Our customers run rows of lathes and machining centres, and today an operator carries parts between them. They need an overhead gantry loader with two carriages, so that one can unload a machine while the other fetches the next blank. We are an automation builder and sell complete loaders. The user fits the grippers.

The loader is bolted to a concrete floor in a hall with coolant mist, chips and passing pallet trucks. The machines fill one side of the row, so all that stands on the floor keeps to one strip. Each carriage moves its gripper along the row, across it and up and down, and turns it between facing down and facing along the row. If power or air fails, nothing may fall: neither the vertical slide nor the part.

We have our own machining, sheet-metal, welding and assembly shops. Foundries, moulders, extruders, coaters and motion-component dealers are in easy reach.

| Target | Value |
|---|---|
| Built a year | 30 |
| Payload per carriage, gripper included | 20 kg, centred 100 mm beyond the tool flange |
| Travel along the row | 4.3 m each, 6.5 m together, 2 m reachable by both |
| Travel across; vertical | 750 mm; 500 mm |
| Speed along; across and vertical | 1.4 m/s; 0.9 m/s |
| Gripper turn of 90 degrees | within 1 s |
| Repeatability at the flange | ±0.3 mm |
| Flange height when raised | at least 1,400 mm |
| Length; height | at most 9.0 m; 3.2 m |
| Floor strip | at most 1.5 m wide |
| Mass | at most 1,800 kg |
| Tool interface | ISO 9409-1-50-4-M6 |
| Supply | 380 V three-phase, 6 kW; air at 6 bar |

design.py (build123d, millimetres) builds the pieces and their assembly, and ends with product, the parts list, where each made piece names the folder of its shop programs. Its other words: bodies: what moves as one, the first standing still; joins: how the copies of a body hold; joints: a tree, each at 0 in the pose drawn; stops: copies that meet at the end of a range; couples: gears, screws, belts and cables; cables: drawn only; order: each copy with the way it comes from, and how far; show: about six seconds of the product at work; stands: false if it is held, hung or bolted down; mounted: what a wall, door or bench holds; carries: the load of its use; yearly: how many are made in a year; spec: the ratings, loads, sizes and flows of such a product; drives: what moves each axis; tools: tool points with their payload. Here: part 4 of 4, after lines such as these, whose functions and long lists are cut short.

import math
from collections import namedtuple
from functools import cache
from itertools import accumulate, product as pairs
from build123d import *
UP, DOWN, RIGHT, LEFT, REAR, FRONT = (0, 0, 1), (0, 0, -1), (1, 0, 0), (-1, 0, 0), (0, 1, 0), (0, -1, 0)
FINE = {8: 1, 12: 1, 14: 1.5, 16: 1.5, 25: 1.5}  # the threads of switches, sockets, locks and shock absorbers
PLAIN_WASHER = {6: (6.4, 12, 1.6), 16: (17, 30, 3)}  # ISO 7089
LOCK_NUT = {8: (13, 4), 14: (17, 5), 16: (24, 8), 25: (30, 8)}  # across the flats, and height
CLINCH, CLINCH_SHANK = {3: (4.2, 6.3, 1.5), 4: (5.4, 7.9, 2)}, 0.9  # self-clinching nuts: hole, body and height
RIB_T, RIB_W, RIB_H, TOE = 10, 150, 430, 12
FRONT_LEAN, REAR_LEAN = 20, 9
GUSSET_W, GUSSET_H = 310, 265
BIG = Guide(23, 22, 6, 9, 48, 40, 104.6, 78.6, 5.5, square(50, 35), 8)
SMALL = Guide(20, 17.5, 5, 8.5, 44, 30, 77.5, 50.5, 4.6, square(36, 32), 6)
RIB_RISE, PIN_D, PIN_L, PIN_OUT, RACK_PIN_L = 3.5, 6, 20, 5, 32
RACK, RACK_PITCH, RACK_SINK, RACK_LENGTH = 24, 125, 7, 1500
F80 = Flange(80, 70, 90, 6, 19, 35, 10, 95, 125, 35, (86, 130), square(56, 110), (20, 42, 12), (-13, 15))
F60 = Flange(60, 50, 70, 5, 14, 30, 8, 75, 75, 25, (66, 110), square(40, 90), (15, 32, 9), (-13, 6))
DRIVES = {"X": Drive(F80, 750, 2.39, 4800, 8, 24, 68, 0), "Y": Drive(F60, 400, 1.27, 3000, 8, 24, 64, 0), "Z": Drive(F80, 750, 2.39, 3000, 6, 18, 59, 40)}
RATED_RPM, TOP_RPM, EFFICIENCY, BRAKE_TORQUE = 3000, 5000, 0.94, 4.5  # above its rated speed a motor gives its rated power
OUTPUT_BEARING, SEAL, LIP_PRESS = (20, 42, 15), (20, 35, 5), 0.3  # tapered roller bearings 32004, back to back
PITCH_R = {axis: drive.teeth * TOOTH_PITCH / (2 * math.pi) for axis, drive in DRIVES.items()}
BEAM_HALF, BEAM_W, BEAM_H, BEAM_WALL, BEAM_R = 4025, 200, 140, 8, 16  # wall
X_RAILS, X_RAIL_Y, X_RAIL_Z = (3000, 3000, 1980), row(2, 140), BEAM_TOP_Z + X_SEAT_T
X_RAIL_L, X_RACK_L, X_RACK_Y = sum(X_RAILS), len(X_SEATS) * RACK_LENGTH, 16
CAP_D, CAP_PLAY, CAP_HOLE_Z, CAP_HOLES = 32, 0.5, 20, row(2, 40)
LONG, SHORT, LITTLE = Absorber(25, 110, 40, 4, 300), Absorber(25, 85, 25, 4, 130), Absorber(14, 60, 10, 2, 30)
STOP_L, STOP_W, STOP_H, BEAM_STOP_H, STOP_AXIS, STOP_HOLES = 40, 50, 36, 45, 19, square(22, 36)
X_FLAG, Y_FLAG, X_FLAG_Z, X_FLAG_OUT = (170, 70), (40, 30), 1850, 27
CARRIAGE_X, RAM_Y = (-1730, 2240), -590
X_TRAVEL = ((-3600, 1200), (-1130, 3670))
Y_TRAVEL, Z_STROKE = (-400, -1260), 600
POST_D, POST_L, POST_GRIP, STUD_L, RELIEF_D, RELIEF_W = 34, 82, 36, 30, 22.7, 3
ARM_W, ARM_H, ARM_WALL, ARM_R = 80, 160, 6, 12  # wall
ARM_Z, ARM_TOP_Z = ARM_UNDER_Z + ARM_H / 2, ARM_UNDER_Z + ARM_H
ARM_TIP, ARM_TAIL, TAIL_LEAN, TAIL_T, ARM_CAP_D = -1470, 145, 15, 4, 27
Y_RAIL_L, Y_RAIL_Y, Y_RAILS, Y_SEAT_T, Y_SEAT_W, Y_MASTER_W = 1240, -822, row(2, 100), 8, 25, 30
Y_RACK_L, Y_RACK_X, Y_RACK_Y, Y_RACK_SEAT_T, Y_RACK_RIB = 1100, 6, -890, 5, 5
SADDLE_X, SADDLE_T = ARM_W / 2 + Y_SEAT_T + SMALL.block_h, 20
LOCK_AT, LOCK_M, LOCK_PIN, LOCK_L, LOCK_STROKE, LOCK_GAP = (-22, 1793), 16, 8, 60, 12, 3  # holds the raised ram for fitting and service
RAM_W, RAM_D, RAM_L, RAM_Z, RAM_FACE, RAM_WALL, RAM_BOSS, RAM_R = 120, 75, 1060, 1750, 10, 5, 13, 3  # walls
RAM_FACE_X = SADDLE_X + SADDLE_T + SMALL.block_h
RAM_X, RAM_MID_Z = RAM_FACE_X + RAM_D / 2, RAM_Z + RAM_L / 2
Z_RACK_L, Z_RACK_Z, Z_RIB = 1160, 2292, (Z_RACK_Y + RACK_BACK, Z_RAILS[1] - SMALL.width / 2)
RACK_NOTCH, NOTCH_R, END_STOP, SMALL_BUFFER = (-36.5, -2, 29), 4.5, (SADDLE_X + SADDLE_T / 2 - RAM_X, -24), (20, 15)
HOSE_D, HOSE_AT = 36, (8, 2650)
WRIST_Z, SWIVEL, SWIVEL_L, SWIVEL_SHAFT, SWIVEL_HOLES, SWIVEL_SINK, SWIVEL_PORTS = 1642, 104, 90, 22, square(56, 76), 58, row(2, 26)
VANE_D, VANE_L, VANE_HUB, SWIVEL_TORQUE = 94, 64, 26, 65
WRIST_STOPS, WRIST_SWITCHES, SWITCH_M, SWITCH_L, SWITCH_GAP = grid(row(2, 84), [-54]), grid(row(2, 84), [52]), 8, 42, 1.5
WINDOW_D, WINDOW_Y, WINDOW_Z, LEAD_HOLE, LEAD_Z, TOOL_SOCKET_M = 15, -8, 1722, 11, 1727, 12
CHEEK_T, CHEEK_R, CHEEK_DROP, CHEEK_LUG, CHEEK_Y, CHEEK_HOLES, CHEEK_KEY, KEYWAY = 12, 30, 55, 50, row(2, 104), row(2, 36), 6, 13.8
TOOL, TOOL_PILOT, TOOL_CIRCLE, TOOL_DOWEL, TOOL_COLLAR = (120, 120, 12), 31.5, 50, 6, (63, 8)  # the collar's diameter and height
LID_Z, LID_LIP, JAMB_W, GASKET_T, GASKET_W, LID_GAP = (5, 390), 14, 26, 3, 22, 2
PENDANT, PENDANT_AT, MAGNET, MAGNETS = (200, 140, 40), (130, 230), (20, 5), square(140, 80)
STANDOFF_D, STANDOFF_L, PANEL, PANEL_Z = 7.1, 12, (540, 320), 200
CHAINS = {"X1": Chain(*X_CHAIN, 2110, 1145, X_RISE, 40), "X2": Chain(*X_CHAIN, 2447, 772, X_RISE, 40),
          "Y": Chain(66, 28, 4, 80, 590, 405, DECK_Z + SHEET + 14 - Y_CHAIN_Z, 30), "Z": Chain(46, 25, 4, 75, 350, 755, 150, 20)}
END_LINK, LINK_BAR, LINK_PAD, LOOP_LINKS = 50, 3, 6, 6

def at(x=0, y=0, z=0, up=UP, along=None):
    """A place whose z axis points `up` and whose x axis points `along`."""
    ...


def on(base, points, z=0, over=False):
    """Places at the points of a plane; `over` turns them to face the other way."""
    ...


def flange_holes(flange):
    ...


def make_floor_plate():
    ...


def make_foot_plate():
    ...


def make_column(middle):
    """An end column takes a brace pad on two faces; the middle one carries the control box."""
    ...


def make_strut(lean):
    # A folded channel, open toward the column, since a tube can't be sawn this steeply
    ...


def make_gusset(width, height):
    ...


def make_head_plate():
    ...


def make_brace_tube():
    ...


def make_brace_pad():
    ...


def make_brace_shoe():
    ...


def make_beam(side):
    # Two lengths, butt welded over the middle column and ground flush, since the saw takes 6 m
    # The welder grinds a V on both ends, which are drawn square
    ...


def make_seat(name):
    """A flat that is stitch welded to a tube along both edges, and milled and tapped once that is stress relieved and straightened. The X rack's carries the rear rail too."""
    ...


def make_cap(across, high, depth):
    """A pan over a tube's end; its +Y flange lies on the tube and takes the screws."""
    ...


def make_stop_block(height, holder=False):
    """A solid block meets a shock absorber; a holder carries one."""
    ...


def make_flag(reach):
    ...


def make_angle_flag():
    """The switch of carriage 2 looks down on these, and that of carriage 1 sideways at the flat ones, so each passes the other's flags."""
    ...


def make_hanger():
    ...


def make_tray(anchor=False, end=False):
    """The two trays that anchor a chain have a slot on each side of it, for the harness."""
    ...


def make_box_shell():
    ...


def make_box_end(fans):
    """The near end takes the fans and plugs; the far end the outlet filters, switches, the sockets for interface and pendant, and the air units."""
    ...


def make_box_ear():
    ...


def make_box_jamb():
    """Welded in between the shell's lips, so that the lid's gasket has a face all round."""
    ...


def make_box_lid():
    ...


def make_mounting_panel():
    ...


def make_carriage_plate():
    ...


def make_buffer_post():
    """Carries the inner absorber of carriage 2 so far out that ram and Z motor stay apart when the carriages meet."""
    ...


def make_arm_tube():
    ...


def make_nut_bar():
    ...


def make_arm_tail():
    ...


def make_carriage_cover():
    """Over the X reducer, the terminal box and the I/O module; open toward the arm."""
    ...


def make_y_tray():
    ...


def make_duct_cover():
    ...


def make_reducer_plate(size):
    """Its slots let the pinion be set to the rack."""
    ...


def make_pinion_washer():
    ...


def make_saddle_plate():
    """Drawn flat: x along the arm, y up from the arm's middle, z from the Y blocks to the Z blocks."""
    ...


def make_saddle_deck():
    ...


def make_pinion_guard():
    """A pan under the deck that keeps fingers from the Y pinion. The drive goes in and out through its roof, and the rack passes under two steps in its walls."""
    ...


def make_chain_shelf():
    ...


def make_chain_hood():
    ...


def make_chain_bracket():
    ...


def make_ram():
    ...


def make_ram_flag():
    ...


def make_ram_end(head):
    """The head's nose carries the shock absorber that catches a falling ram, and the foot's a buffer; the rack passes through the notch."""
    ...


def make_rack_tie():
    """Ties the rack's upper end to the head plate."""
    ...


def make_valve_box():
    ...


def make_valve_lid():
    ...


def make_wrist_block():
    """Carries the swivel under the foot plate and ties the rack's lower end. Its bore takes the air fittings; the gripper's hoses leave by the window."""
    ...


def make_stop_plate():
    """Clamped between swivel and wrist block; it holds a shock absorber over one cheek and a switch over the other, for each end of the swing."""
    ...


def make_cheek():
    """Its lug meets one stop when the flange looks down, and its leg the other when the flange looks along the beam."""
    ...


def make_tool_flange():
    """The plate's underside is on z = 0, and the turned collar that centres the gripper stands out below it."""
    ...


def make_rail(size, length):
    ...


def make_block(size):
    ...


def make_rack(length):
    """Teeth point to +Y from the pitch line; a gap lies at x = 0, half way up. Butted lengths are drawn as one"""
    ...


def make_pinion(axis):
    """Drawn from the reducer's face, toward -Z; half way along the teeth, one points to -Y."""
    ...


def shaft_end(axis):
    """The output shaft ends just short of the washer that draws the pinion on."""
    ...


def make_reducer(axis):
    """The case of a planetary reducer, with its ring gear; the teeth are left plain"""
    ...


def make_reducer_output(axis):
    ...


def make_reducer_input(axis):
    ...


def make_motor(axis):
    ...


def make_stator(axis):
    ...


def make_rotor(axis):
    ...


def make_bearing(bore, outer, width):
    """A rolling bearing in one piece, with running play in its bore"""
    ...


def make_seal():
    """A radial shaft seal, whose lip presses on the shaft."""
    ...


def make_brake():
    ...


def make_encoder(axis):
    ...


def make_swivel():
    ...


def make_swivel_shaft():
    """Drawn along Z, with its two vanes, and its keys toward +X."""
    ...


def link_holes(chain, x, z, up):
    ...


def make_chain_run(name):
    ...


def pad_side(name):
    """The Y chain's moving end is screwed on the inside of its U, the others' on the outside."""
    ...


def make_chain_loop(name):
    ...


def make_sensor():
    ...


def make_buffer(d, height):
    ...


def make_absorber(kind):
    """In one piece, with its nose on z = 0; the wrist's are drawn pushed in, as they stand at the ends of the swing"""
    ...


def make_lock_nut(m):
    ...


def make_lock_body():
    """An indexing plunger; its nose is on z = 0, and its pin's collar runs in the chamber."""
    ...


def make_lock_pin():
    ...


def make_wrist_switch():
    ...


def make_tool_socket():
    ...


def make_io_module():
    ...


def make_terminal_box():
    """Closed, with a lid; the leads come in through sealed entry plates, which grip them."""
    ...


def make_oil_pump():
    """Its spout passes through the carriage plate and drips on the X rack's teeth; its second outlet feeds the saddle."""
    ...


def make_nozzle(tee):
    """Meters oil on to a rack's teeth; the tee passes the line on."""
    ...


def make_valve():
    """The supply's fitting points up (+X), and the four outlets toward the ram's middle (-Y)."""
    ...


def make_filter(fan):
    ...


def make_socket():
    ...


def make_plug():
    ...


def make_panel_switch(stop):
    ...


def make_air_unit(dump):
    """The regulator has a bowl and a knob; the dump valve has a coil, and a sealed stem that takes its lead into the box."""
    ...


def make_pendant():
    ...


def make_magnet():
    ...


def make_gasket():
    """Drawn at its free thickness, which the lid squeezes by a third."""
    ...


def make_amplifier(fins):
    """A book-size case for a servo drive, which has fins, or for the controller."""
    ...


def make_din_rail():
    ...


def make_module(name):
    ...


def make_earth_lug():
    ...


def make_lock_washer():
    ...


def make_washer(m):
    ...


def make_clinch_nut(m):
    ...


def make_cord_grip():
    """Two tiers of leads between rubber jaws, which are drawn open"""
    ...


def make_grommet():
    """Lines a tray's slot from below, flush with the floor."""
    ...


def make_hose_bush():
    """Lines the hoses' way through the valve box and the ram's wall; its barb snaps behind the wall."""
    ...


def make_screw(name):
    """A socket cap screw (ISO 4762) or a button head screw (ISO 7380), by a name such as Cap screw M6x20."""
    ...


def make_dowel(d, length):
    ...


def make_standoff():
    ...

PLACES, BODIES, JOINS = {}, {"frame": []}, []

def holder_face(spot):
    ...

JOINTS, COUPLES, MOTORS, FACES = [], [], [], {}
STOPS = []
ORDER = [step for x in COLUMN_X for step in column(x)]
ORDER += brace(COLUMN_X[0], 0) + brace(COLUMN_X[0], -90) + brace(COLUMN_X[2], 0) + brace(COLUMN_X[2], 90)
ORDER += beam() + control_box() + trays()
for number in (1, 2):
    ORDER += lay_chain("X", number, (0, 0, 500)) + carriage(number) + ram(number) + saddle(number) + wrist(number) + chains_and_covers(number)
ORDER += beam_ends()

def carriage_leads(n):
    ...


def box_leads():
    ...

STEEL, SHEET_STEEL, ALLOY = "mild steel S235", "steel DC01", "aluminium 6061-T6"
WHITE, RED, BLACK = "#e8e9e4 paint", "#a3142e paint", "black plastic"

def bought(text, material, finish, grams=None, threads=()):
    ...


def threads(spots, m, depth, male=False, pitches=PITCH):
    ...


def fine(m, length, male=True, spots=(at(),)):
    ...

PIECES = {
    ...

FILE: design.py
    **{name: bought(f"ball guide block {kind}, sealed, with grease nipple", "bearing steel 100Cr6", "steel", grams, threads(on(at(), guide.holes, guide.block_h), guide.screw, guide.thread_l))
       for name, kind, guide, grams in (("X block", "HGH25HA", BIG, 690), ("Small block", "HGH20CA", SMALL, 300))},
    **{f"{axis} rack": bought(f"helical rack module 2, 24 x 24, hardened and ground, {text}", "steel C45", "blackened steel")
       for axis, text in (("X", f"{RACK_LENGTH} lengths butted to {X_RACK_L}"), ("Y", f"{Y_RACK_L} long"), ("Z", f"{Z_RACK_L} long"))},
    **{name: bought(f"pneumatic rotary vane actuator, double vane, 100 degrees, {SWIVEL_TORQUE} N m at 6 bar, with push-in fittings", material, finish, grams)
       for name, material, finish, grams in (("Swivel", ALLOY, "aluminium", 1250), ("Swivel shaft", "steel C45", "steel", 650))},
    "Proximity switch": bought("inductive proximity sensor 24 V PNP, 8 mm, flush, with a turnable head", "PBT-GF30", "yellow plastic", 40),
    "Wrist switch": bought("inductive proximity sensor M8, 24 V PNP, 2 mm", "stainless steel 304", "steel", 15, fine(SWITCH_M, SWITCH_L)),
    "Collision sensor": bought("photoelectric distance sensor 24 V PNP, 1 m", "PBT-GF30", BLACK, 40),
    **{name: bought(f"hydraulic shock absorber M{kind.m} x {FINE[kind.m]}, stroke {kind.stroke}, {kind.joules} J a stroke{more}", "steel C45", "blackened steel", grams, fine(kind.m, kind.length))
       for name, kind, more, grams in (("Long absorber", LONG, "", 340), ("Short absorber", SHORT, ", 340 J in an emergency", 260), ("Wrist absorber", LITTLE, ", with stop collar and a guided plunger for side loads to 15 degrees", 55))},
    **{f"Lock nut M{m}": bought(f"thin lock nut M{m} x {FINE[m]}", STEEL, "blackened steel", threads=fine(m, high, False, [at(z=high)])) for m, (_, high) in LOCK_NUT.items()},
    **{name: bought(f"indexing plunger M{LOCK_M} x {FINE[LOCK_M]}, pin {LOCK_PIN}, with spring and rest position", "steel C45", "blackened steel", threads=cut)
       for name, cut in (("Ram lock", fine(LOCK_M, LOCK_L)), ("Ram lock pin", []))},
    "Small buffer": bought("polyurethane buffer 20 x 15 with M6 stud", "TPU", "black rubber", 10, threads([at()], 6, 10, True)),
    "Terminal box": bought("terminal box IP65, 24 ways, 400 V 20 A, with encoder couplers and cable entry plates", "PC V0", "grey plastic", 260),
    "IO module": bought("fieldbus I/O module IP67, 24 V 2 A, four M8 ports, M12 in and out", "PBT-GF30", "dark grey plastic", 90),
    "Tool socket": bought("panel socket M12, 8 poles, 24 V 2 A", "brass C360", "nickel", 15, fine(TOOL_SOCKET_M, 9)),
    "Oil pump": bought("electric oil lubricator 24 V 5 W, 0.1 l, two outlets", "PA6", "grey plastic", 400),
    **{name: bought(f"oil metering {kind} M6 with drip tube", "brass C360", "brass", 12, threads([at()], 6, 8, True)) for name, kind in (("Oil tee", "tee"), ("Oil nozzle", "unit"))},
    "Air valve": bought("valve terminal IP65, 24 V 3 W, with fieldbus node and six inputs: a 5/3 valve and a detented 5/2 valve, both with pilot check valves, throttles and fittings", ALLOY, "aluminium", 480),
    "Filter fan": bought("filter fan 24 V 4 W, 92 mm, IP54", "ABS V0", BLACK, 250),
    "Outlet filter": bought("outlet filter grille 92 mm, IP54", "ABS V0", BLACK, 80),
    **{name: bought(f"heavy-duty connector size 10 B, {rating}, keyed and latched", "aluminium A380", "black paint", grams)
       for names, rating in ((("Socket", "Plug"), "42 contacts and earth, 250 V 10 A"), (("Mains socket", "Mains plug"), "10 contacts and earth, 500 V 16 A")) for name, grams in zip(names, (160, 200))},
    "Main switch": bought("main switch 3 poles, 400 V 25 A", "PA6", BLACK, 150),
    "Stop button": bought("emergency stop button 24 V, two channels", "PA6", "red plastic", 90),
    "Teach pendant": bought("teach pendant 24 V 8 W with screen, start, reset, mode key, enabling switch and emergency stop", "PC-ABS V0", "dark grey plastic", 900),
    "Air regulator": bought("air filter regulator G1/4, 6 bar, with lockable shut-off and gauge", ALLOY, "aluminium", 300),
    "Dump valve": bought("solenoid dump and soft-start valve 3/2 G1/4, 24 V 3 W, with pressure switch", ALLOY, "aluminium", 350),
    "Servo drive": bought("servo drive 230 V 750 W, 5.5 A, 17 A peak, with 24 V control supply, safe torque off, brake output, dynamic brake and braking resistor", "PC-ABS V0", "dark grey plastic", 1100),
    "Motion controller": bought("six-axis motion controller 24 V 15 W with fieldbus and I/O", "PC-ABS V0", "grey plastic", 700),
    "DIN rail": bought("DIN rail 35 x 7.5", "galvanised steel DX51D", "zinc steel"),
    **{name: bought(f"{text}, DIN rail clip", "PA6 V0", finish, grams) for name, text, finish, grams in (
        ("Circuit breaker", "circuit breaker 3 poles, 400 V C16", "white plastic", 350), ("Contactor", "contactor 400 V 18 A with mirror contact, coil 24 V", "grey plastic", 480),
        ("Safety relay", "safety relay category 4, 24 V, with instant and 0.3 s delayed outputs and monitored reset", "yellow plastic", 350),
        ("Power supply", "power supply 230 V to 24 V 10 A", "grey plastic", 900), ("Terminal row", "fused terminal row 24 V 10 A", "grey plastic", 250),
        ("Brake relays", "two relays 24 V 6 A", "blue plastic", 120))},
    "Earth lug": bought("earth ring terminal M4, 2.5 mm2", "copper", "tin", 2),
    "Lock washer": bought("toothed lock washer DIN 6798 A 4.3", "spring steel", "zinc steel"),
    "Cord grip": bought("cord grip, two tiers of eight cables, 4 to 7 mm", "PA6", BLACK, 45),
    "Grommet": bought("self-adhesive cable grommet 40 x 60", "rubber EPDM", "black rubber", 4),
    "Lid gasket": bought(f"self-adhesive EPDM foam strip {GASKET_W} x {GASKET_T}, laid as a frame", "foam", "black rubber", 20),
    "Hose bush": bought(f"snap bushing for a {HOSE_D} mm hole", "PA6", BLACK, 2),
    **{f"Washer M{m}": {"bought": f"ISO7089 M{m}", "finish": "blackened steel"} for m in PLAIN_WASHER},
    **{f"Clinch nut M{m}": {"bought": f"CLINCH M{m}"} for m in CLINCH},
    "Pendant magnet": {"bought": f"MAGNET {MAGNET[0]}x{MAGNET[1]}"},
    "Dowel 8": {"bought": "ISO2338 8x30"},
    "Dowel 6": {"bought": f"ISO2338 {PIN_D}x{PIN_L}"},
    "Rack dowel": {"bought": f"ISO2338 {PIN_D}x{RACK_PIN_L}"},
    "Standoff": {"bought": f"STANDOFF M5x{STANDOFF_L}"},
    **{name: {"bought": ("ISO4762 " if name.startswith("Cap") else "ISO7380 ") + name.split()[-1], "finish": "blackened steel" if name.startswith("Cap") else "zinc steel"}
       for name in PLACES if " screw M" in name},
}
PIECES["Absorber block"]["threads"] = fine(LONG.m, STOP_L, False, [holder_face(at())])
PIECES["Buffer post"]["threads"] = fine(LONG.m, STUD_L - RELIEF_W, True, [at(z=-RELIEF_W)]) + fine(LONG.m, POST_GRIP + 4, False, [at(z=POST_L)])

for axis, unit in DRIVES.items():
    size, big = unit.flange, unit.flange is F80
    motor = f"AC servo motor 230 V {unit.watts} W, {unit.torque} N m at {RATED_RPM} rpm, {TOP_RPM} rpm at most, IP65, 23-bit multi-turn absolute encoder without battery" + f", 24 V holding brake {BRAKE_TORQUE} N m" * bool(unit.brake_l)
    reducer = f"planetary reducer size {size.side}, {unit.ratio}:1, sealed, with clamp hub and tapered roller output bearings"
    tapped_holes = on(at(), flange_holes(size), over=True) + on(at(), flange_holes(size), size.reducer_l)
    PIECES.update({
        f"{axis} pinion": bought(f"helical pinion module 2, {unit.teeth} teeth, hardened and ground", "case-hardening steel 16MnCr5", "steel"),
        f"{axis} reducer": bought(reducer, ALLOY, "aluminium", 1400 if big else 550, threads(tapped_holes, size.screw, 14)),
        f"{axis} reducer output": bought(reducer, "alloy steel 42CrMo4", "steel", 600 if big else 280, threads([at(z=shaft_end(axis), up=DOWN)], 5, 12.5)),
        f"{axis} reducer input": bought(reducer, "alloy steel 42CrMo4", "steel", 180 if big else 80),
        f"{axis} output bearing": bought(reducer, "bearing steel 100Cr6", "steel", 98),
        f"{axis} output seal": bought(reducer, "rubber NBR", "black rubber", 2),
        f"{axis} motor": bought(motor, ALLOY, "black paint", 620 if big else 320),
        f"{axis} motor bearing": bought(motor, "bearing steel 100Cr6", "steel", 69 if big else 30),
        f"{axis} stator": bought(motor, "copper", "copper", 1100 if big else 270),
        f"{axis} rotor": bought(motor, "steel C45", "steel", 700 if big else 300),
        f"{axis} encoder": bought(motor, "PBT-GF30", BLACK, 150 if big else 100),
        **({"Z brake": bought(motor, "steel C45", "black paint", 750)} if unit.brake_l else {})})
for name, chain in CHAINS.items():
    series = "heavy series, pre-cambered, self-supporting to 3 m with 1 kg/m of leads, " * (name[0] == "X")
    text, side = f"energy chain {chain.width} x {chain.height}, radius {chain.radius}, {series}with steel end brackets and strain relief combs, for {name}", pad_side(name)
    moving_end = link_holes(chain, -chain.back, chain.rise + side * chain.height / 2, (0, 0, side))
    PIECES[f"{name} chain run"] = bought(text, "PA6-GF30", BLACK, threads=threads(link_holes(chain, -chain.run, -chain.height / 2, DOWN), 5, LINK_PAD))
    PIECES[f"{name} chain loop"] = bought(text, "PA6-GF30", BLACK, threads=[] if name[0] == "X" else threads(moving_end, 5, LINK_PAD))

# The X ranges overlap: the controller, the collision sensor and the absorbers between the carriages keep them apart, which a range can't say
# At its inner end a carriage has a switch flag but no stop on the beam, since the other carriage passes there.
# The payload's centre, gripper and part together, is taken 100 beyond the flange.
AXES, TOOL_Z, PAYLOAD = [], WRIST_Z - CHEEK_DROP - TOOL[2] - TOOL_COLLAR[1] - 100, 20
for n, (x, travel) in enumerate(zip(CARRIAGE_X, X_TRAVEL), 1):
    AXES += [
        {"name": f"X{n}", "type": "slide", "on": "frame", "moves": f"carriage {n}", "at": [x, 0, X_RAIL_Z], "axis": RIGHT, "range": [end - x for end in travel]},
        {"name": f"Y{n}", "type": "slide", "on": f"carriage {n}", "moves": f"saddle {n}", "at": [x + SADDLE_X, RAM_Y, ARM_Z], "axis": FRONT, "range": [RAM_Y - end for end in Y_TRAVEL]},
        {"name": f"Z{n}", "type": "slide", "on": f"saddle {n}", "moves": f"ram {n}", "at": [x + RAM_FACE_X, RAM_Y, ARM_Z], "axis": DOWN, "range": [0, Z_STROKE]},
        {"name": f"B{n}", "type": "hinge", "on": f"ram {n}", "moves": f"wrist {n}", "at": [x + RAM_X, RAM_Y, WRIST_Z], "axis": FRONT, "range": [0, 90]}]

if __name__ == "__main__":
    assembly = Compound(children=[
        *[spot * make_floor_plate() for spot in PLACES["Floor plate"]],  # Floor plate
        *[spot * make_foot_plate() for spot in PLACES["Foot plate"]],  # Foot plate
        *[spot * make_column(False) for spot in PLACES["End column"]],  # End column
        *[spot * make_column(True) for spot in PLACES["Middle column"]],  # Middle column
        *[spot * make_strut(FRONT_LEAN) for spot in PLACES["Front strut"]],  # Front strut
        *[spot * make_strut(REAR_LEAN) for spot in PLACES["Rear strut"]],  # Rear strut
        *[spot * make_gusset(RIB_W, RIB_H) for spot in PLACES["Foot rib"]],  # Foot rib
        *[spot * make_gusset(GUSSET_W, GUSSET_H) for spot in PLACES["Head gusset"]],  # Head gusset
        *[spot * make_head_plate() for spot in PLACES["Head plate"]],  # Head plate
        *[spot * make_brace_tube() for spot in PLACES["Brace tube"]],  # Brace tube
        *[spot * make_brace_pad() for spot in PLACES["Brace pad"]],  # Brace pad
        *[spot * make_brace_shoe() for spot in PLACES["Brace shoe"]],  # Brace shoe
        *[spot * make_beam(-1) for spot in PLACES["Near beam"]],  # Near beam
        *[spot * make_beam(1) for spot in PLACES["Far beam"]],  # Far beam
        *[spot * make_seat("X rail seat") for spot in PLACES["X rail seat"]],  # X rail seat
        *[spot * make_seat("X end seat") for spot in PLACES["X end seat"]],  # X end seat
        *[spot * make_seat("X rack seat") for spot in PLACES["X rack seat"]],  # X rack seat

        *[spot * make_cap(BEAM_W, BEAM_H, CAP_D) for spot in PLACES["Beam cap"]],  # Beam cap
        *[spot * make_stop_block(BEAM_STOP_H) for spot in PLACES["Beam stop"]],  # Beam stop
        *[spot * make_stop_block(STOP_H) for spot in PLACES["Stop block"]],  # Stop block
        *[spot * make_stop_block(STOP_H, holder=True) for spot in PLACES["Absorber block"]],  # Absorber block
        *[spot * make_flag(Y_FLAG) for spot in PLACES["Switch flag"]],  # Switch flag
        *[spot * make_flag(X_FLAG) for spot in PLACES["Flat flag"]],  # Flat flag
        *[spot * make_angle_flag() for spot in PLACES["Angle flag"]],  # Angle flag
        *[spot * make_hanger() for spot in PLACES["Tray hanger"]],  # Tray hanger
        *[spot * make_tray() for spot in PLACES["Tray"]],  # Tray
        *[spot * make_tray(end=True) for spot in PLACES["End tray"]],  # End tray
        *[spot * make_tray(anchor=True) for spot in PLACES["Anchor tray"]],  # Anchor tray
        *[spot * make_box_shell() for spot in PLACES["Box shell"]],  # Box shell
        *[spot * make_box_end(True) for spot in PLACES["Fan end"]],  # Fan end
        *[spot * make_box_end(False) for spot in PLACES["Switch end"]],  # Switch end
        *[spot * make_box_ear() for spot in PLACES["Box ear"]],  # Box ear
        *[spot * make_box_jamb() for spot in PLACES["Box jamb"]],  # Box jamb
        *[spot * make_box_lid() for spot in PLACES["Box lid"]],  # Box lid
        *[spot * make_mounting_panel() for spot in PLACES["Mounting panel"]],  # Mounting panel
        *[spot * make_carriage_plate() for spot in PLACES["Carriage plate"]],  # Carriage plate
        *[spot * make_buffer_post() for spot in PLACES["Buffer post"]],  # Buffer post
        *[spot * make_arm_tube() for spot in PLACES["Arm tube"]],  # Arm tube
        *[spot * make_seat("Y rail seat") for spot in PLACES["Y rail seat"]],  # Y rail seat
        *[spot * make_seat("Y master seat") for spot in PLACES["Y master seat"]],  # Y master seat
        *[spot * make_seat("Y rack seat") for spot in PLACES["Y rack seat"]],  # Y rack seat
        *[spot * make_nut_bar() for spot in PLACES["Nut bar"]],  # Nut bar
        *[spot * make_arm_tail() for spot in PLACES["Arm tail"]],  # Arm tail
        *[spot * make_cap(ARM_H, ARM_W, ARM_CAP_D) for spot in PLACES["Arm cap"]],  # Arm cap
        *[spot * make_carriage_cover() for spot in PLACES["Carriage cover"]],  # Carriage cover
        *[spot * make_y_tray() for spot in PLACES["Y tray"]],  # Y tray
        *[spot * make_duct_cover() for spot in PLACES["Duct cover"]],  # Duct cover
        *[spot * make_reducer_plate(80) for spot in PLACES["Reducer plate 80"]],  # Reducer plate 80
        *[spot * make_reducer_plate(60) for spot in PLACES["Reducer plate 60"]],  # Reducer plate 60
        *[spot * make_pinion_washer() for spot in PLACES["Pinion washer"]],  # Pinion washer
        *[spot * make_saddle_plate() for spot in PLACES["Saddle plate"]],  # Saddle plate
        *[spot * make_saddle_deck() for spot in PLACES["Saddle deck"]],  # Saddle deck
        *[spot * make_pinion_guard() for spot in PLACES["Pinion guard"]],  # Pinion guard
        *[spot * make_chain_shelf() for spot in PLACES["Chain shelf"]],  # Chain shelf
        *[spot * make_chain_hood() for spot in PLACES["Chain hood"]],  # Chain hood
        *[spot * make_chain_bracket() for spot in PLACES["Chain bracket"]],  # Chain bracket
        *[spot * make_ram() for spot in PLACES["Ram"]],  # Ram
        *[spot * make_ram_flag() for spot in PLACES["Ram flag"]],  # Ram flag
        *[spot * make_ram_end(True) for spot in PLACES["Ram head"]],  # Ram head
        *[spot * make_ram_end(False) for spot in PLACES["Ram foot"]],  # Ram foot
        *[spot * make_rack_tie() for spot in PLACES["Rack tie"]],  # Rack tie
        *[spot * make_valve_box() for spot in PLACES["Valve box"]],  # Valve box
        *[spot * make_valve_lid() for spot in PLACES["Valve lid"]],  # Valve lid
        *[spot * make_wrist_block() for spot in PLACES["Wrist block"]],  # Wrist block
        *[spot * make_stop_plate() for spot in PLACES["Stop plate"]],  # Stop plate
        *[spot * make_cheek() for spot in PLACES["Cheek"]],  # Cheek
        *[spot * make_tool_flange() for spot in PLACES["Tool flange"]],  # Tool flange
        *[spot * make_rail(25, X_RAILS[0]) for spot in PLACES["X rail"]],  # X rail
        *[spot * make_rail(25, X_RAILS[-1]) for spot in PLACES["Short X rail"]],  # Short X rail
        *[spot * make_rail(20, Y_RAIL_L) for spot in PLACES["Y rail"]],  # Y rail
        *[spot * make_rail(20, RAM_L) for spot in PLACES["Z rail"]],  # Z rail
        *[spot * make_block(25) for spot in PLACES["X block"]],  # X block
        *[spot * make_block(20) for spot in PLACES["Small block"]],  # Small block
        *[spot * make_rack(X_RACK_L) for spot in PLACES["X rack"]],  # X rack
        *[spot * make_pinion("X") for spot in PLACES["X pinion"]],  # X pinion
        *[spot * make_reducer("X") for spot in PLACES["X reducer"]],  # X reducer
        *[spot * make_reducer_output("X") for spot in PLACES["X reducer output"]],  # X reducer output
        *[spot * make_reducer_input("X") for spot in PLACES["X reducer input"]],  # X reducer input
        *[spot * make_bearing(*OUTPUT_BEARING) for spot in PLACES["X output bearing"]],  # X output bearing
        *[spot * make_seal() for spot in PLACES["X output seal"]],  # X output seal
        *[spot * make_bearing(*F80.bearing) for spot in PLACES["X motor bearing"]],  # X motor bearing
        *[spot * make_motor("X") for spot in PLACES["X motor"]],  # X motor
        *[spot * make_stator("X") for spot in PLACES["X stator"]],  # X stator
        *[spot * make_rotor("X") for spot in PLACES["X rotor"]],  # X rotor
        *[spot * make_encoder("X") for spot in PLACES["X encoder"]],  # X encoder
        *[spot * make_rack(Y_RACK_L) for spot in PLACES["Y rack"]],  # Y rack
        *[spot * make_pinion("Y") for spot in PLACES["Y pinion"]],  # Y pinion
        *[spot * make_reducer("Y") for spot in PLACES["Y reducer"]],  # Y reducer
        *[spot * make_reducer_output("Y") for spot in PLACES["Y reducer output"]],  # Y reducer output
        *[spot * make_reducer_input("Y") for spot in PLACES["Y reducer input"]],  # Y reducer input
        *[spot * make_bearing(*OUTPUT_BEARING) for spot in PLACES["Y output bearing"]],  # Y output bearing
        *[spot * make_seal() for spot in PLACES["Y output seal"]],  # Y output seal
        *[spot * make_bearing(*F60.bearing) for spot in PLACES["Y motor bearing"]],  # Y motor bearing
        *[spot * make_motor("Y") for spot in PLACES["Y motor"]],  # Y motor
        *[spot * make_stator("Y") for spot in PLACES["Y stator"]],  # Y stator
        *[spot * make_rotor("Y") for spot in PLACES["Y rotor"]],  # Y rotor
        *[spot * make_encoder("Y") for spot in PLACES["Y encoder"]],  # Y encoder
        *[spot * make_rack(Z_RACK_L) for spot in PLACES["Z rack"]],  # Z rack
        *[spot * make_pinion("Z") for spot in PLACES["Z pinion"]],  # Z pinion
        *[spot * make_reducer("Z") for spot in PLACES["Z reducer"]],  # Z reducer
        *[spot * make_reducer_output("Z") for spot in PLACES["Z reducer output"]],  # Z reducer output
        *[spot * make_reducer_input("Z") for spot in PLACES["Z reducer input"]],  # Z reducer input
        *[spot * make_bearing(*OUTPUT_BEARING) for spot in PLACES["Z output bearing"]],  # Z output bearing
        *[spot * make_seal() for spot in PLACES["Z output seal"]],  # Z output seal
        *[spot * make_bearing(*F80.bearing) for spot in PLACES["Z motor bearing"]],  # Z motor bearing
        *[spot * make_motor("Z") for spot in PLACES["Z motor"]],  # Z motor
        *[spot * make_stator("Z") for spot in PLACES["Z stator"]],  # Z stator
        *[spot * make_rotor("Z") for spot in PLACES["Z rotor"]],  # Z rotor
        *[spot * make_encoder("Z") for spot in PLACES["Z encoder"]],  # Z encoder
        *[spot * make_brake() for spot in PLACES["Z brake"]],  # Z brake
        *[spot * make_swivel() for spot in PLACES["Swivel"]],  # Swivel
        *[spot * make_swivel_shaft() for spot in PLACES["Swivel shaft"]],  # Swivel shaft
        *[spot * make_chain_run("X1") for spot in PLACES["X1 chain run"]],  # X1 chain run
        *[spot * make_chain_loop("X1") for spot in PLACES["X1 chain loop"]],  # X1 chain loop
        *[spot * make_chain_run("X2") for spot in PLACES["X2 chain run"]],  # X2 chain run
        *[spot * make_chain_loop("X2") for spot in PLACES["X2 chain loop"]],  # X2 chain loop
        *[spot * make_chain_run("Y") for spot in PLACES["Y chain run"]],  # Y chain run
        *[spot * make_chain_loop("Y") for spot in PLACES["Y chain loop"]],  # Y chain loop
        *[spot * make_chain_run("Z") for spot in PLACES["Z chain run"]],  # Z chain run
        *[spot * make_chain_loop("Z") for spot in PLACES["Z chain loop"]],  # Z chain loop
        *[spot * make_sensor() for spot in PLACES["Proximity switch"]],  # Proximity switch
        *[spot * make_sensor() for spot in PLACES["Collision sensor"]],  # Collision sensor
        *[spot * make_wrist_switch() for spot in PLACES["Wrist switch"]],  # Wrist switch
        *[spot * make_absorber(LONG) for spot in PLACES["Long absorber"]],  # Long absorber
        *[spot * make_absorber(SHORT) for spot in PLACES["Short absorber"]],  # Short absorber
        *[spot * make_absorber(LITTLE) for spot in PLACES["Wrist absorber"]],  # Wrist absorber
        *[spot * make_lock_nut(8) for spot in PLACES["Lock nut M8"]],  # Lock nut M8
        *[spot * make_lock_nut(14) for spot in PLACES["Lock nut M14"]],  # Lock nut M14
        *[spot * make_lock_nut(16) for spot in PLACES["Lock nut M16"]],  # Lock nut M16
        *[spot * make_lock_nut(25) for spot in PLACES["Lock nut M25"]],  # Lock nut M25
        *[spot * make_lock_body() for spot in PLACES["Ram lock"]],  # Ram lock
        *[spot * make_lock_pin() for spot in PLACES["Ram lock pin"]],  # Ram lock pin
        *[spot * make_buffer(*SMALL_BUFFER) for spot in PLACES["Small buffer"]],  # Small buffer
        *[spot * make_terminal_box() for spot in PLACES["Terminal box"]],  # Terminal box
        *[spot * make_io_module() for spot in PLACES["IO module"]],  # IO module
        *[spot * make_tool_socket() for spot in PLACES["Tool socket"]],  # Tool socket
        *[spot * make_oil_pump() for spot in PLACES["Oil pump"]],  # Oil pump
        *[spot * make_nozzle(True) for spot in PLACES["Oil tee"]],  # Oil tee
        *[spot * make_nozzle(False) for spot in PLACES["Oil nozzle"]],  # Oil nozzle
        *[spot * make_valve() for spot in PLACES["Air valve"]],  # Air valve
        *[spot * make_filter(True) for spot in PLACES["Filter fan"]],  # Filter fan
        *[spot * make_filter(False) for spot in PLACES["Outlet filter"]],  # Outlet filter
        *[spot * make_socket() for spot in PLACES["Socket"]],  # Socket
        *[spot * make_plug() for spot in PLACES["Plug"]],  # Plug
        *[spot * make_socket() for spot in PLACES["Mains socket"]],  # Mains socket
        *[spot * make_plug() for spot in PLACES["Mains plug"]],  # Mains plug
        *[spot * make_panel_switch(False) for spot in PLACES["Main switch"]],  # Main switch
        *[spot * make_panel_switch(True) for spot in PLACES["Stop button"]],  # Stop button
        *[spot * make_pendant() for spot in PLACES["Teach pendant"]],  # Teach pendant
        *[spot * make_magnet() for spot in PLACES["Pendant magnet"]],  # Pendant magnet
        *[spot * make_air_unit(False) for spot in PLACES["Air regulator"]],  # Air regulator
        *[spot * make_air_unit(True) for spot in PLACES["Dump valve"]],  # Dump valve
        *[spot * make_amplifier(True) for spot in PLACES["Servo drive"]],  # Servo drive
        *[spot * make_amplifier(False) for spot in PLACES["Motion controller"]],  # Motion controller
        *[spot * make_din_rail() for spot in PLACES["DIN rail"]],  # DIN rail
        *[spot * make_module("Circuit breaker") for spot in PLACES["Circuit breaker"]],  # Circuit breaker
        *[spot * make_module("Contactor") for spot in PLACES["Contactor"]],  # Contactor
        *[spot * make_module("Safety relay") for spot in PLACES["Safety relay"]],  # Safety relay
        *[spot * make_module("Power supply") for spot in PLACES["Power supply"]],  # Power supply
        *[spot * make_module("Terminal row") for spot in PLACES["Terminal row"]],  # Terminal row
        *[spot * make_module("Brake relays") for spot in PLACES["Brake relays"]],  # Brake relays
        *[spot * make_earth_lug() for spot in PLACES["Earth lug"]],  # Earth lug
        *[spot * make_lock_washer() for spot in PLACES["Lock washer"]],  # Lock washer
        *[spot * make_cord_grip() for spot in PLACES["Cord grip"]],  # Cord grip
        *[spot * make_grommet() for spot in PLACES["Grommet"]],  # Grommet
        *[spot * make_gasket() for spot in PLACES["Lid gasket"]],  # Lid gasket
        *[spot * make_hose_bush() for spot in PLACES["Hose bush"]],  # Hose bush
        *[spot * make_washer(6) for spot in PLACES["Washer M6"]],  # Washer M6
        *[spot * make_washer(16) for spot in PLACES["Washer M16"]],  # Washer M16
        *[spot * make_clinch_nut(3) for spot in PLACES["Clinch nut M3"]],  # Clinch nut M3
        *[spot * make_clinch_nut(4) for spot in PLACES["Clinch nut M4"]],  # Clinch nut M4
        *[spot * make_dowel(8, 30) for spot in PLACES["Dowel 8"]],  # Dowel 8
        *[spot * make_dowel(PIN_D, PIN_L) for spot in PLACES["Dowel 6"]],  # Dowel 6
        *[spot * make_dowel(PIN_D, RACK_PIN_L) for spot in PLACES["Rack dowel"]],  # Rack dowel
        *[spot * make_standoff() for spot in PLACES["Standoff"]],  # Standoff
        *[spot * make_screw("Cap screw M3x20") for spot in PLACES["Cap screw M3x20"]],  # Cap screw M3x20
        *[spot * make_screw("Cap screw M4x40") for spot in PLACES["Cap screw M4x40"]],  # Cap screw M4x40
        *[spot * make_screw("Cap screw M5x16") for spot in PLACES["Cap screw M5x16"]],  # Cap screw M5x16
        *[spot * make_screw("Cap screw M5x20") for spot in PLACES["Cap screw M5x20"]],  # Cap screw M5x20
        *[spot * make_screw("Cap screw M5x25") for spot in PLACES["Cap screw M5x25"]],  # Cap screw M5x25
        *[spot * make_screw("Cap screw M6x16") for spot in PLACES["Cap screw M6x16"]],  # Cap screw M6x16
        *[spot * make_screw("Cap screw M6x20") for spot in PLACES["Cap screw M6x20"]],  # Cap screw M6x20
        *[spot * make_screw("Cap screw M6x30") for spot in PLACES["Cap screw M6x30"]],  # Cap screw M6x30
        *[spot * make_screw("Cap screw M6x40") for spot in PLACES["Cap screw M6x40"]],  # Cap screw M6x40
        *[spot * make_screw("Cap screw M6x50") for spot in PLACES["Cap screw M6x50"]],  # Cap screw M6x50
        *[spot * make_screw("Cap screw M6x70") for spot in PLACES["Cap screw M6x70"]],  # Cap screw M6x70
        *[spot * make_screw("Cap screw M8x20") for spot in PLACES["Cap screw M8x20"]],  # Cap screw M8x20
        *[spot * make_screw("Cap screw M8x25") for spot in PLACES["Cap screw M8x25"]],  # Cap screw M8x25
        *[spot * make_screw("Cap screw M10x30") for spot in PLACES["Cap screw M10x30"]],  # Cap screw M10x30
        *[spot * make_screw("Cap screw M16x40") for spot in PLACES["Cap screw M16x40"]],  # Cap screw M16x40
        *[spot * make_screw("Button screw M3x6") for spot in PLACES["Button screw M3x6"]],  # Button screw M3x6
        *[spot * make_screw("Button screw M4x6") for spot in PLACES["Button screw M4x6"]],  # Button screw M4x6
        *[spot * make_screw("Button screw M4x8") for spot in PLACES["Button screw M4x8"]],  # Button screw M4x8
        *[spot * make_screw("Button screw M4x10") for spot in PLACES["Button screw M4x10"]],  # Button screw M4x10
        *[spot * make_screw("Button screw M4x16") for spot in PLACES["Button screw M4x16"]],  # Button screw M4x16
        *[spot * make_screw("Button screw M5x8") for spot in PLACES["Button screw M5x8"]],  # Button screw M5x8
        *[spot * make_screw("Button screw M5x10") for spot in PLACES["Button screw M5x10"]],  # Button screw M5x10
        *[spot * make_screw("Button screw M5x12") for spot in PLACES["Button screw M5x12"]],  # Button screw M5x12
        *[spot * make_screw("Button screw M8x12") for spot in PLACES["Button screw M8x12"]],  # Button screw M8x12
        *[spot * make_screw("Button screw M8x16") for spot in PLACES["Button screw M8x16"]],  # Button screw M8x16
    ])

product = {
    "name": "Overhead gantry loader with two carriages",
    "yearly": 30,
    "pieces": PIECES,
    "bodies": BODIES,
    "joins": JOINS,
    "joints": AXES + JOINTS,
    "stops": STOPS,
    "couples": COUPLES,
    "drives": MOTORS,
    "tools": [{"on": f"Tool flange-{n}", "at": [x + RAM_X, RAM_Y, TOOL_Z], "payload_kg": PAYLOAD} for n, x in enumerate(CARRIAGE_X, 1)],
    "carries": [{"on": [f"Tool flange-{n}"], "newtons": 10 * PAYLOAD} for n in (1, 2)],
    # Mains, 380 V three-phase 16 A with neutral: lowest plug, main switch, breaker, two contactors in series, then the six servo drives at 230 V, two to a phase.
    # Earth: from that plug to the panel, and by green cores to lugs on the box, the middle column, each carriage plate and each saddle deck.
    # Motors, 5.5 A and 17 A peak: each drive's output, through the carriage's plug, the 13 mm power trunk (0.75 mm2 cores) and the terminal box, to a 7 mm lead with its own earth core.
    # Encoders, 5 V 0.2 A from their drives: the 10 mm trunk, the terminal box's couplers, a 6 mm lead each.
    # A carriage's plug uses 33 of its 42 contacts: 9 phases, 2 for the brake, 12 for the encoders and 3 screens, 4 for the bus, 3 for its supplies.
    # 24 V 10 A from the power supply, ahead of the contactors: the fans, and by the fused terminals the controller, the pendant, the safety relay and the drives' control supply.
    # Z brakes, 24 V 0.5 A by two cores of the motor's lead: a delayed output of the safety relay in series with a brake relay, which that Z drive's brake output works.
    # So a brake opens only once its motor holds torque, and closes at servo off, a drive's alarm, a stop or a power cut.
    # Bus and 24 V 1 A, by the 7 mm trunk to the carriage's I/O module (X switch, oil pump, on carriage 1 the collision sensor), on to the saddle's (Y and Z switches),
    # and to the valve terminal (two valves, two wrist switches, and four signals of the gripper at the tool socket). On a flag the controller lets an axis only creep.
    # The stop button, the pendant's, or the door of the user's fence on the interface socket, opens both channels of the safety relay. At once it tells the controller,
    # which brakes every axis (X from full speed in 0.2 s), and drops the dump valve and the valves' 24 V. After 0.3 s it takes the six drives' safe torque off inputs,
    # both contactors and the brakes; without power a drive shorts its motor. It is reset at the pendant, and only if both contactors and the pressure switch have dropped.
    # The interface socket also carries the controller's signals to and from the machine tools.
    # Air, 6 bar: regulator, dump valve, a 6 mm hose through all three chains to the valve terminal, two hoses down the ram to the swivel, and two 4 mm hoses that wait for the user's gripper.
    # Without air or 24 V the pilot check valves hold the swivel where it is and keep the gripper under pressure, and its valve stays as it was.
    # Trapped air leaks away in a long failure, so the interface sheet demands grippers that keep their grip without air, by a spring or a self-locking drive.
    # Oil: the pump's spout for the X rack, and a 4 mm line through the Y chain for the Y and Z racks. The guide blocks are greased at their nipples.
    "cables": box_leads() + carriage_leads(1) + carriage_leads(2),
    "order": ORDER,
    "show": [
        {"move": {"Z1": 560, "Y1": -180, "X2": -900, "Y2": 180}, "seconds": 1},
        {"move": {"Z1": 0, "Z2": 560, "B2": 90}, "seconds": 1},
        {"move": {"X1": 1000, "Y1": 180, "B1": 90, "Y2": 0}, "seconds": 1},
        {"move": {"Z1": 560, "Z2": 0, "B2": 0}, "seconds": 1},
        {"move": {"Y1": 0, "X2": 250, "Y2": -180}, "seconds": 1.2},
        {"move": {"Z1": 0, "B1": 0, "Z2": 450}, "seconds": 1},
        {"move": {"X1": 0, "X2": 0, "Y2": 0, "Z2": 0}, "seconds": 1}],
    "stands": False,
    # Each of these is levelled on shims and held by M12 floor anchors, which aren't drawn
    "mounted": [f"Floor plate-{k}" for k in (1, 2, 3)] + [f"Brace shoe-{k}" for k in (1, 2, 3, 4)],
    "spec": {"grams": 1500000, "volts": 380, "watts": 6000, "mates": [["Tool flange-1", "PCD 50"], ["Tool flange-2", "PCD 50"]]},
}
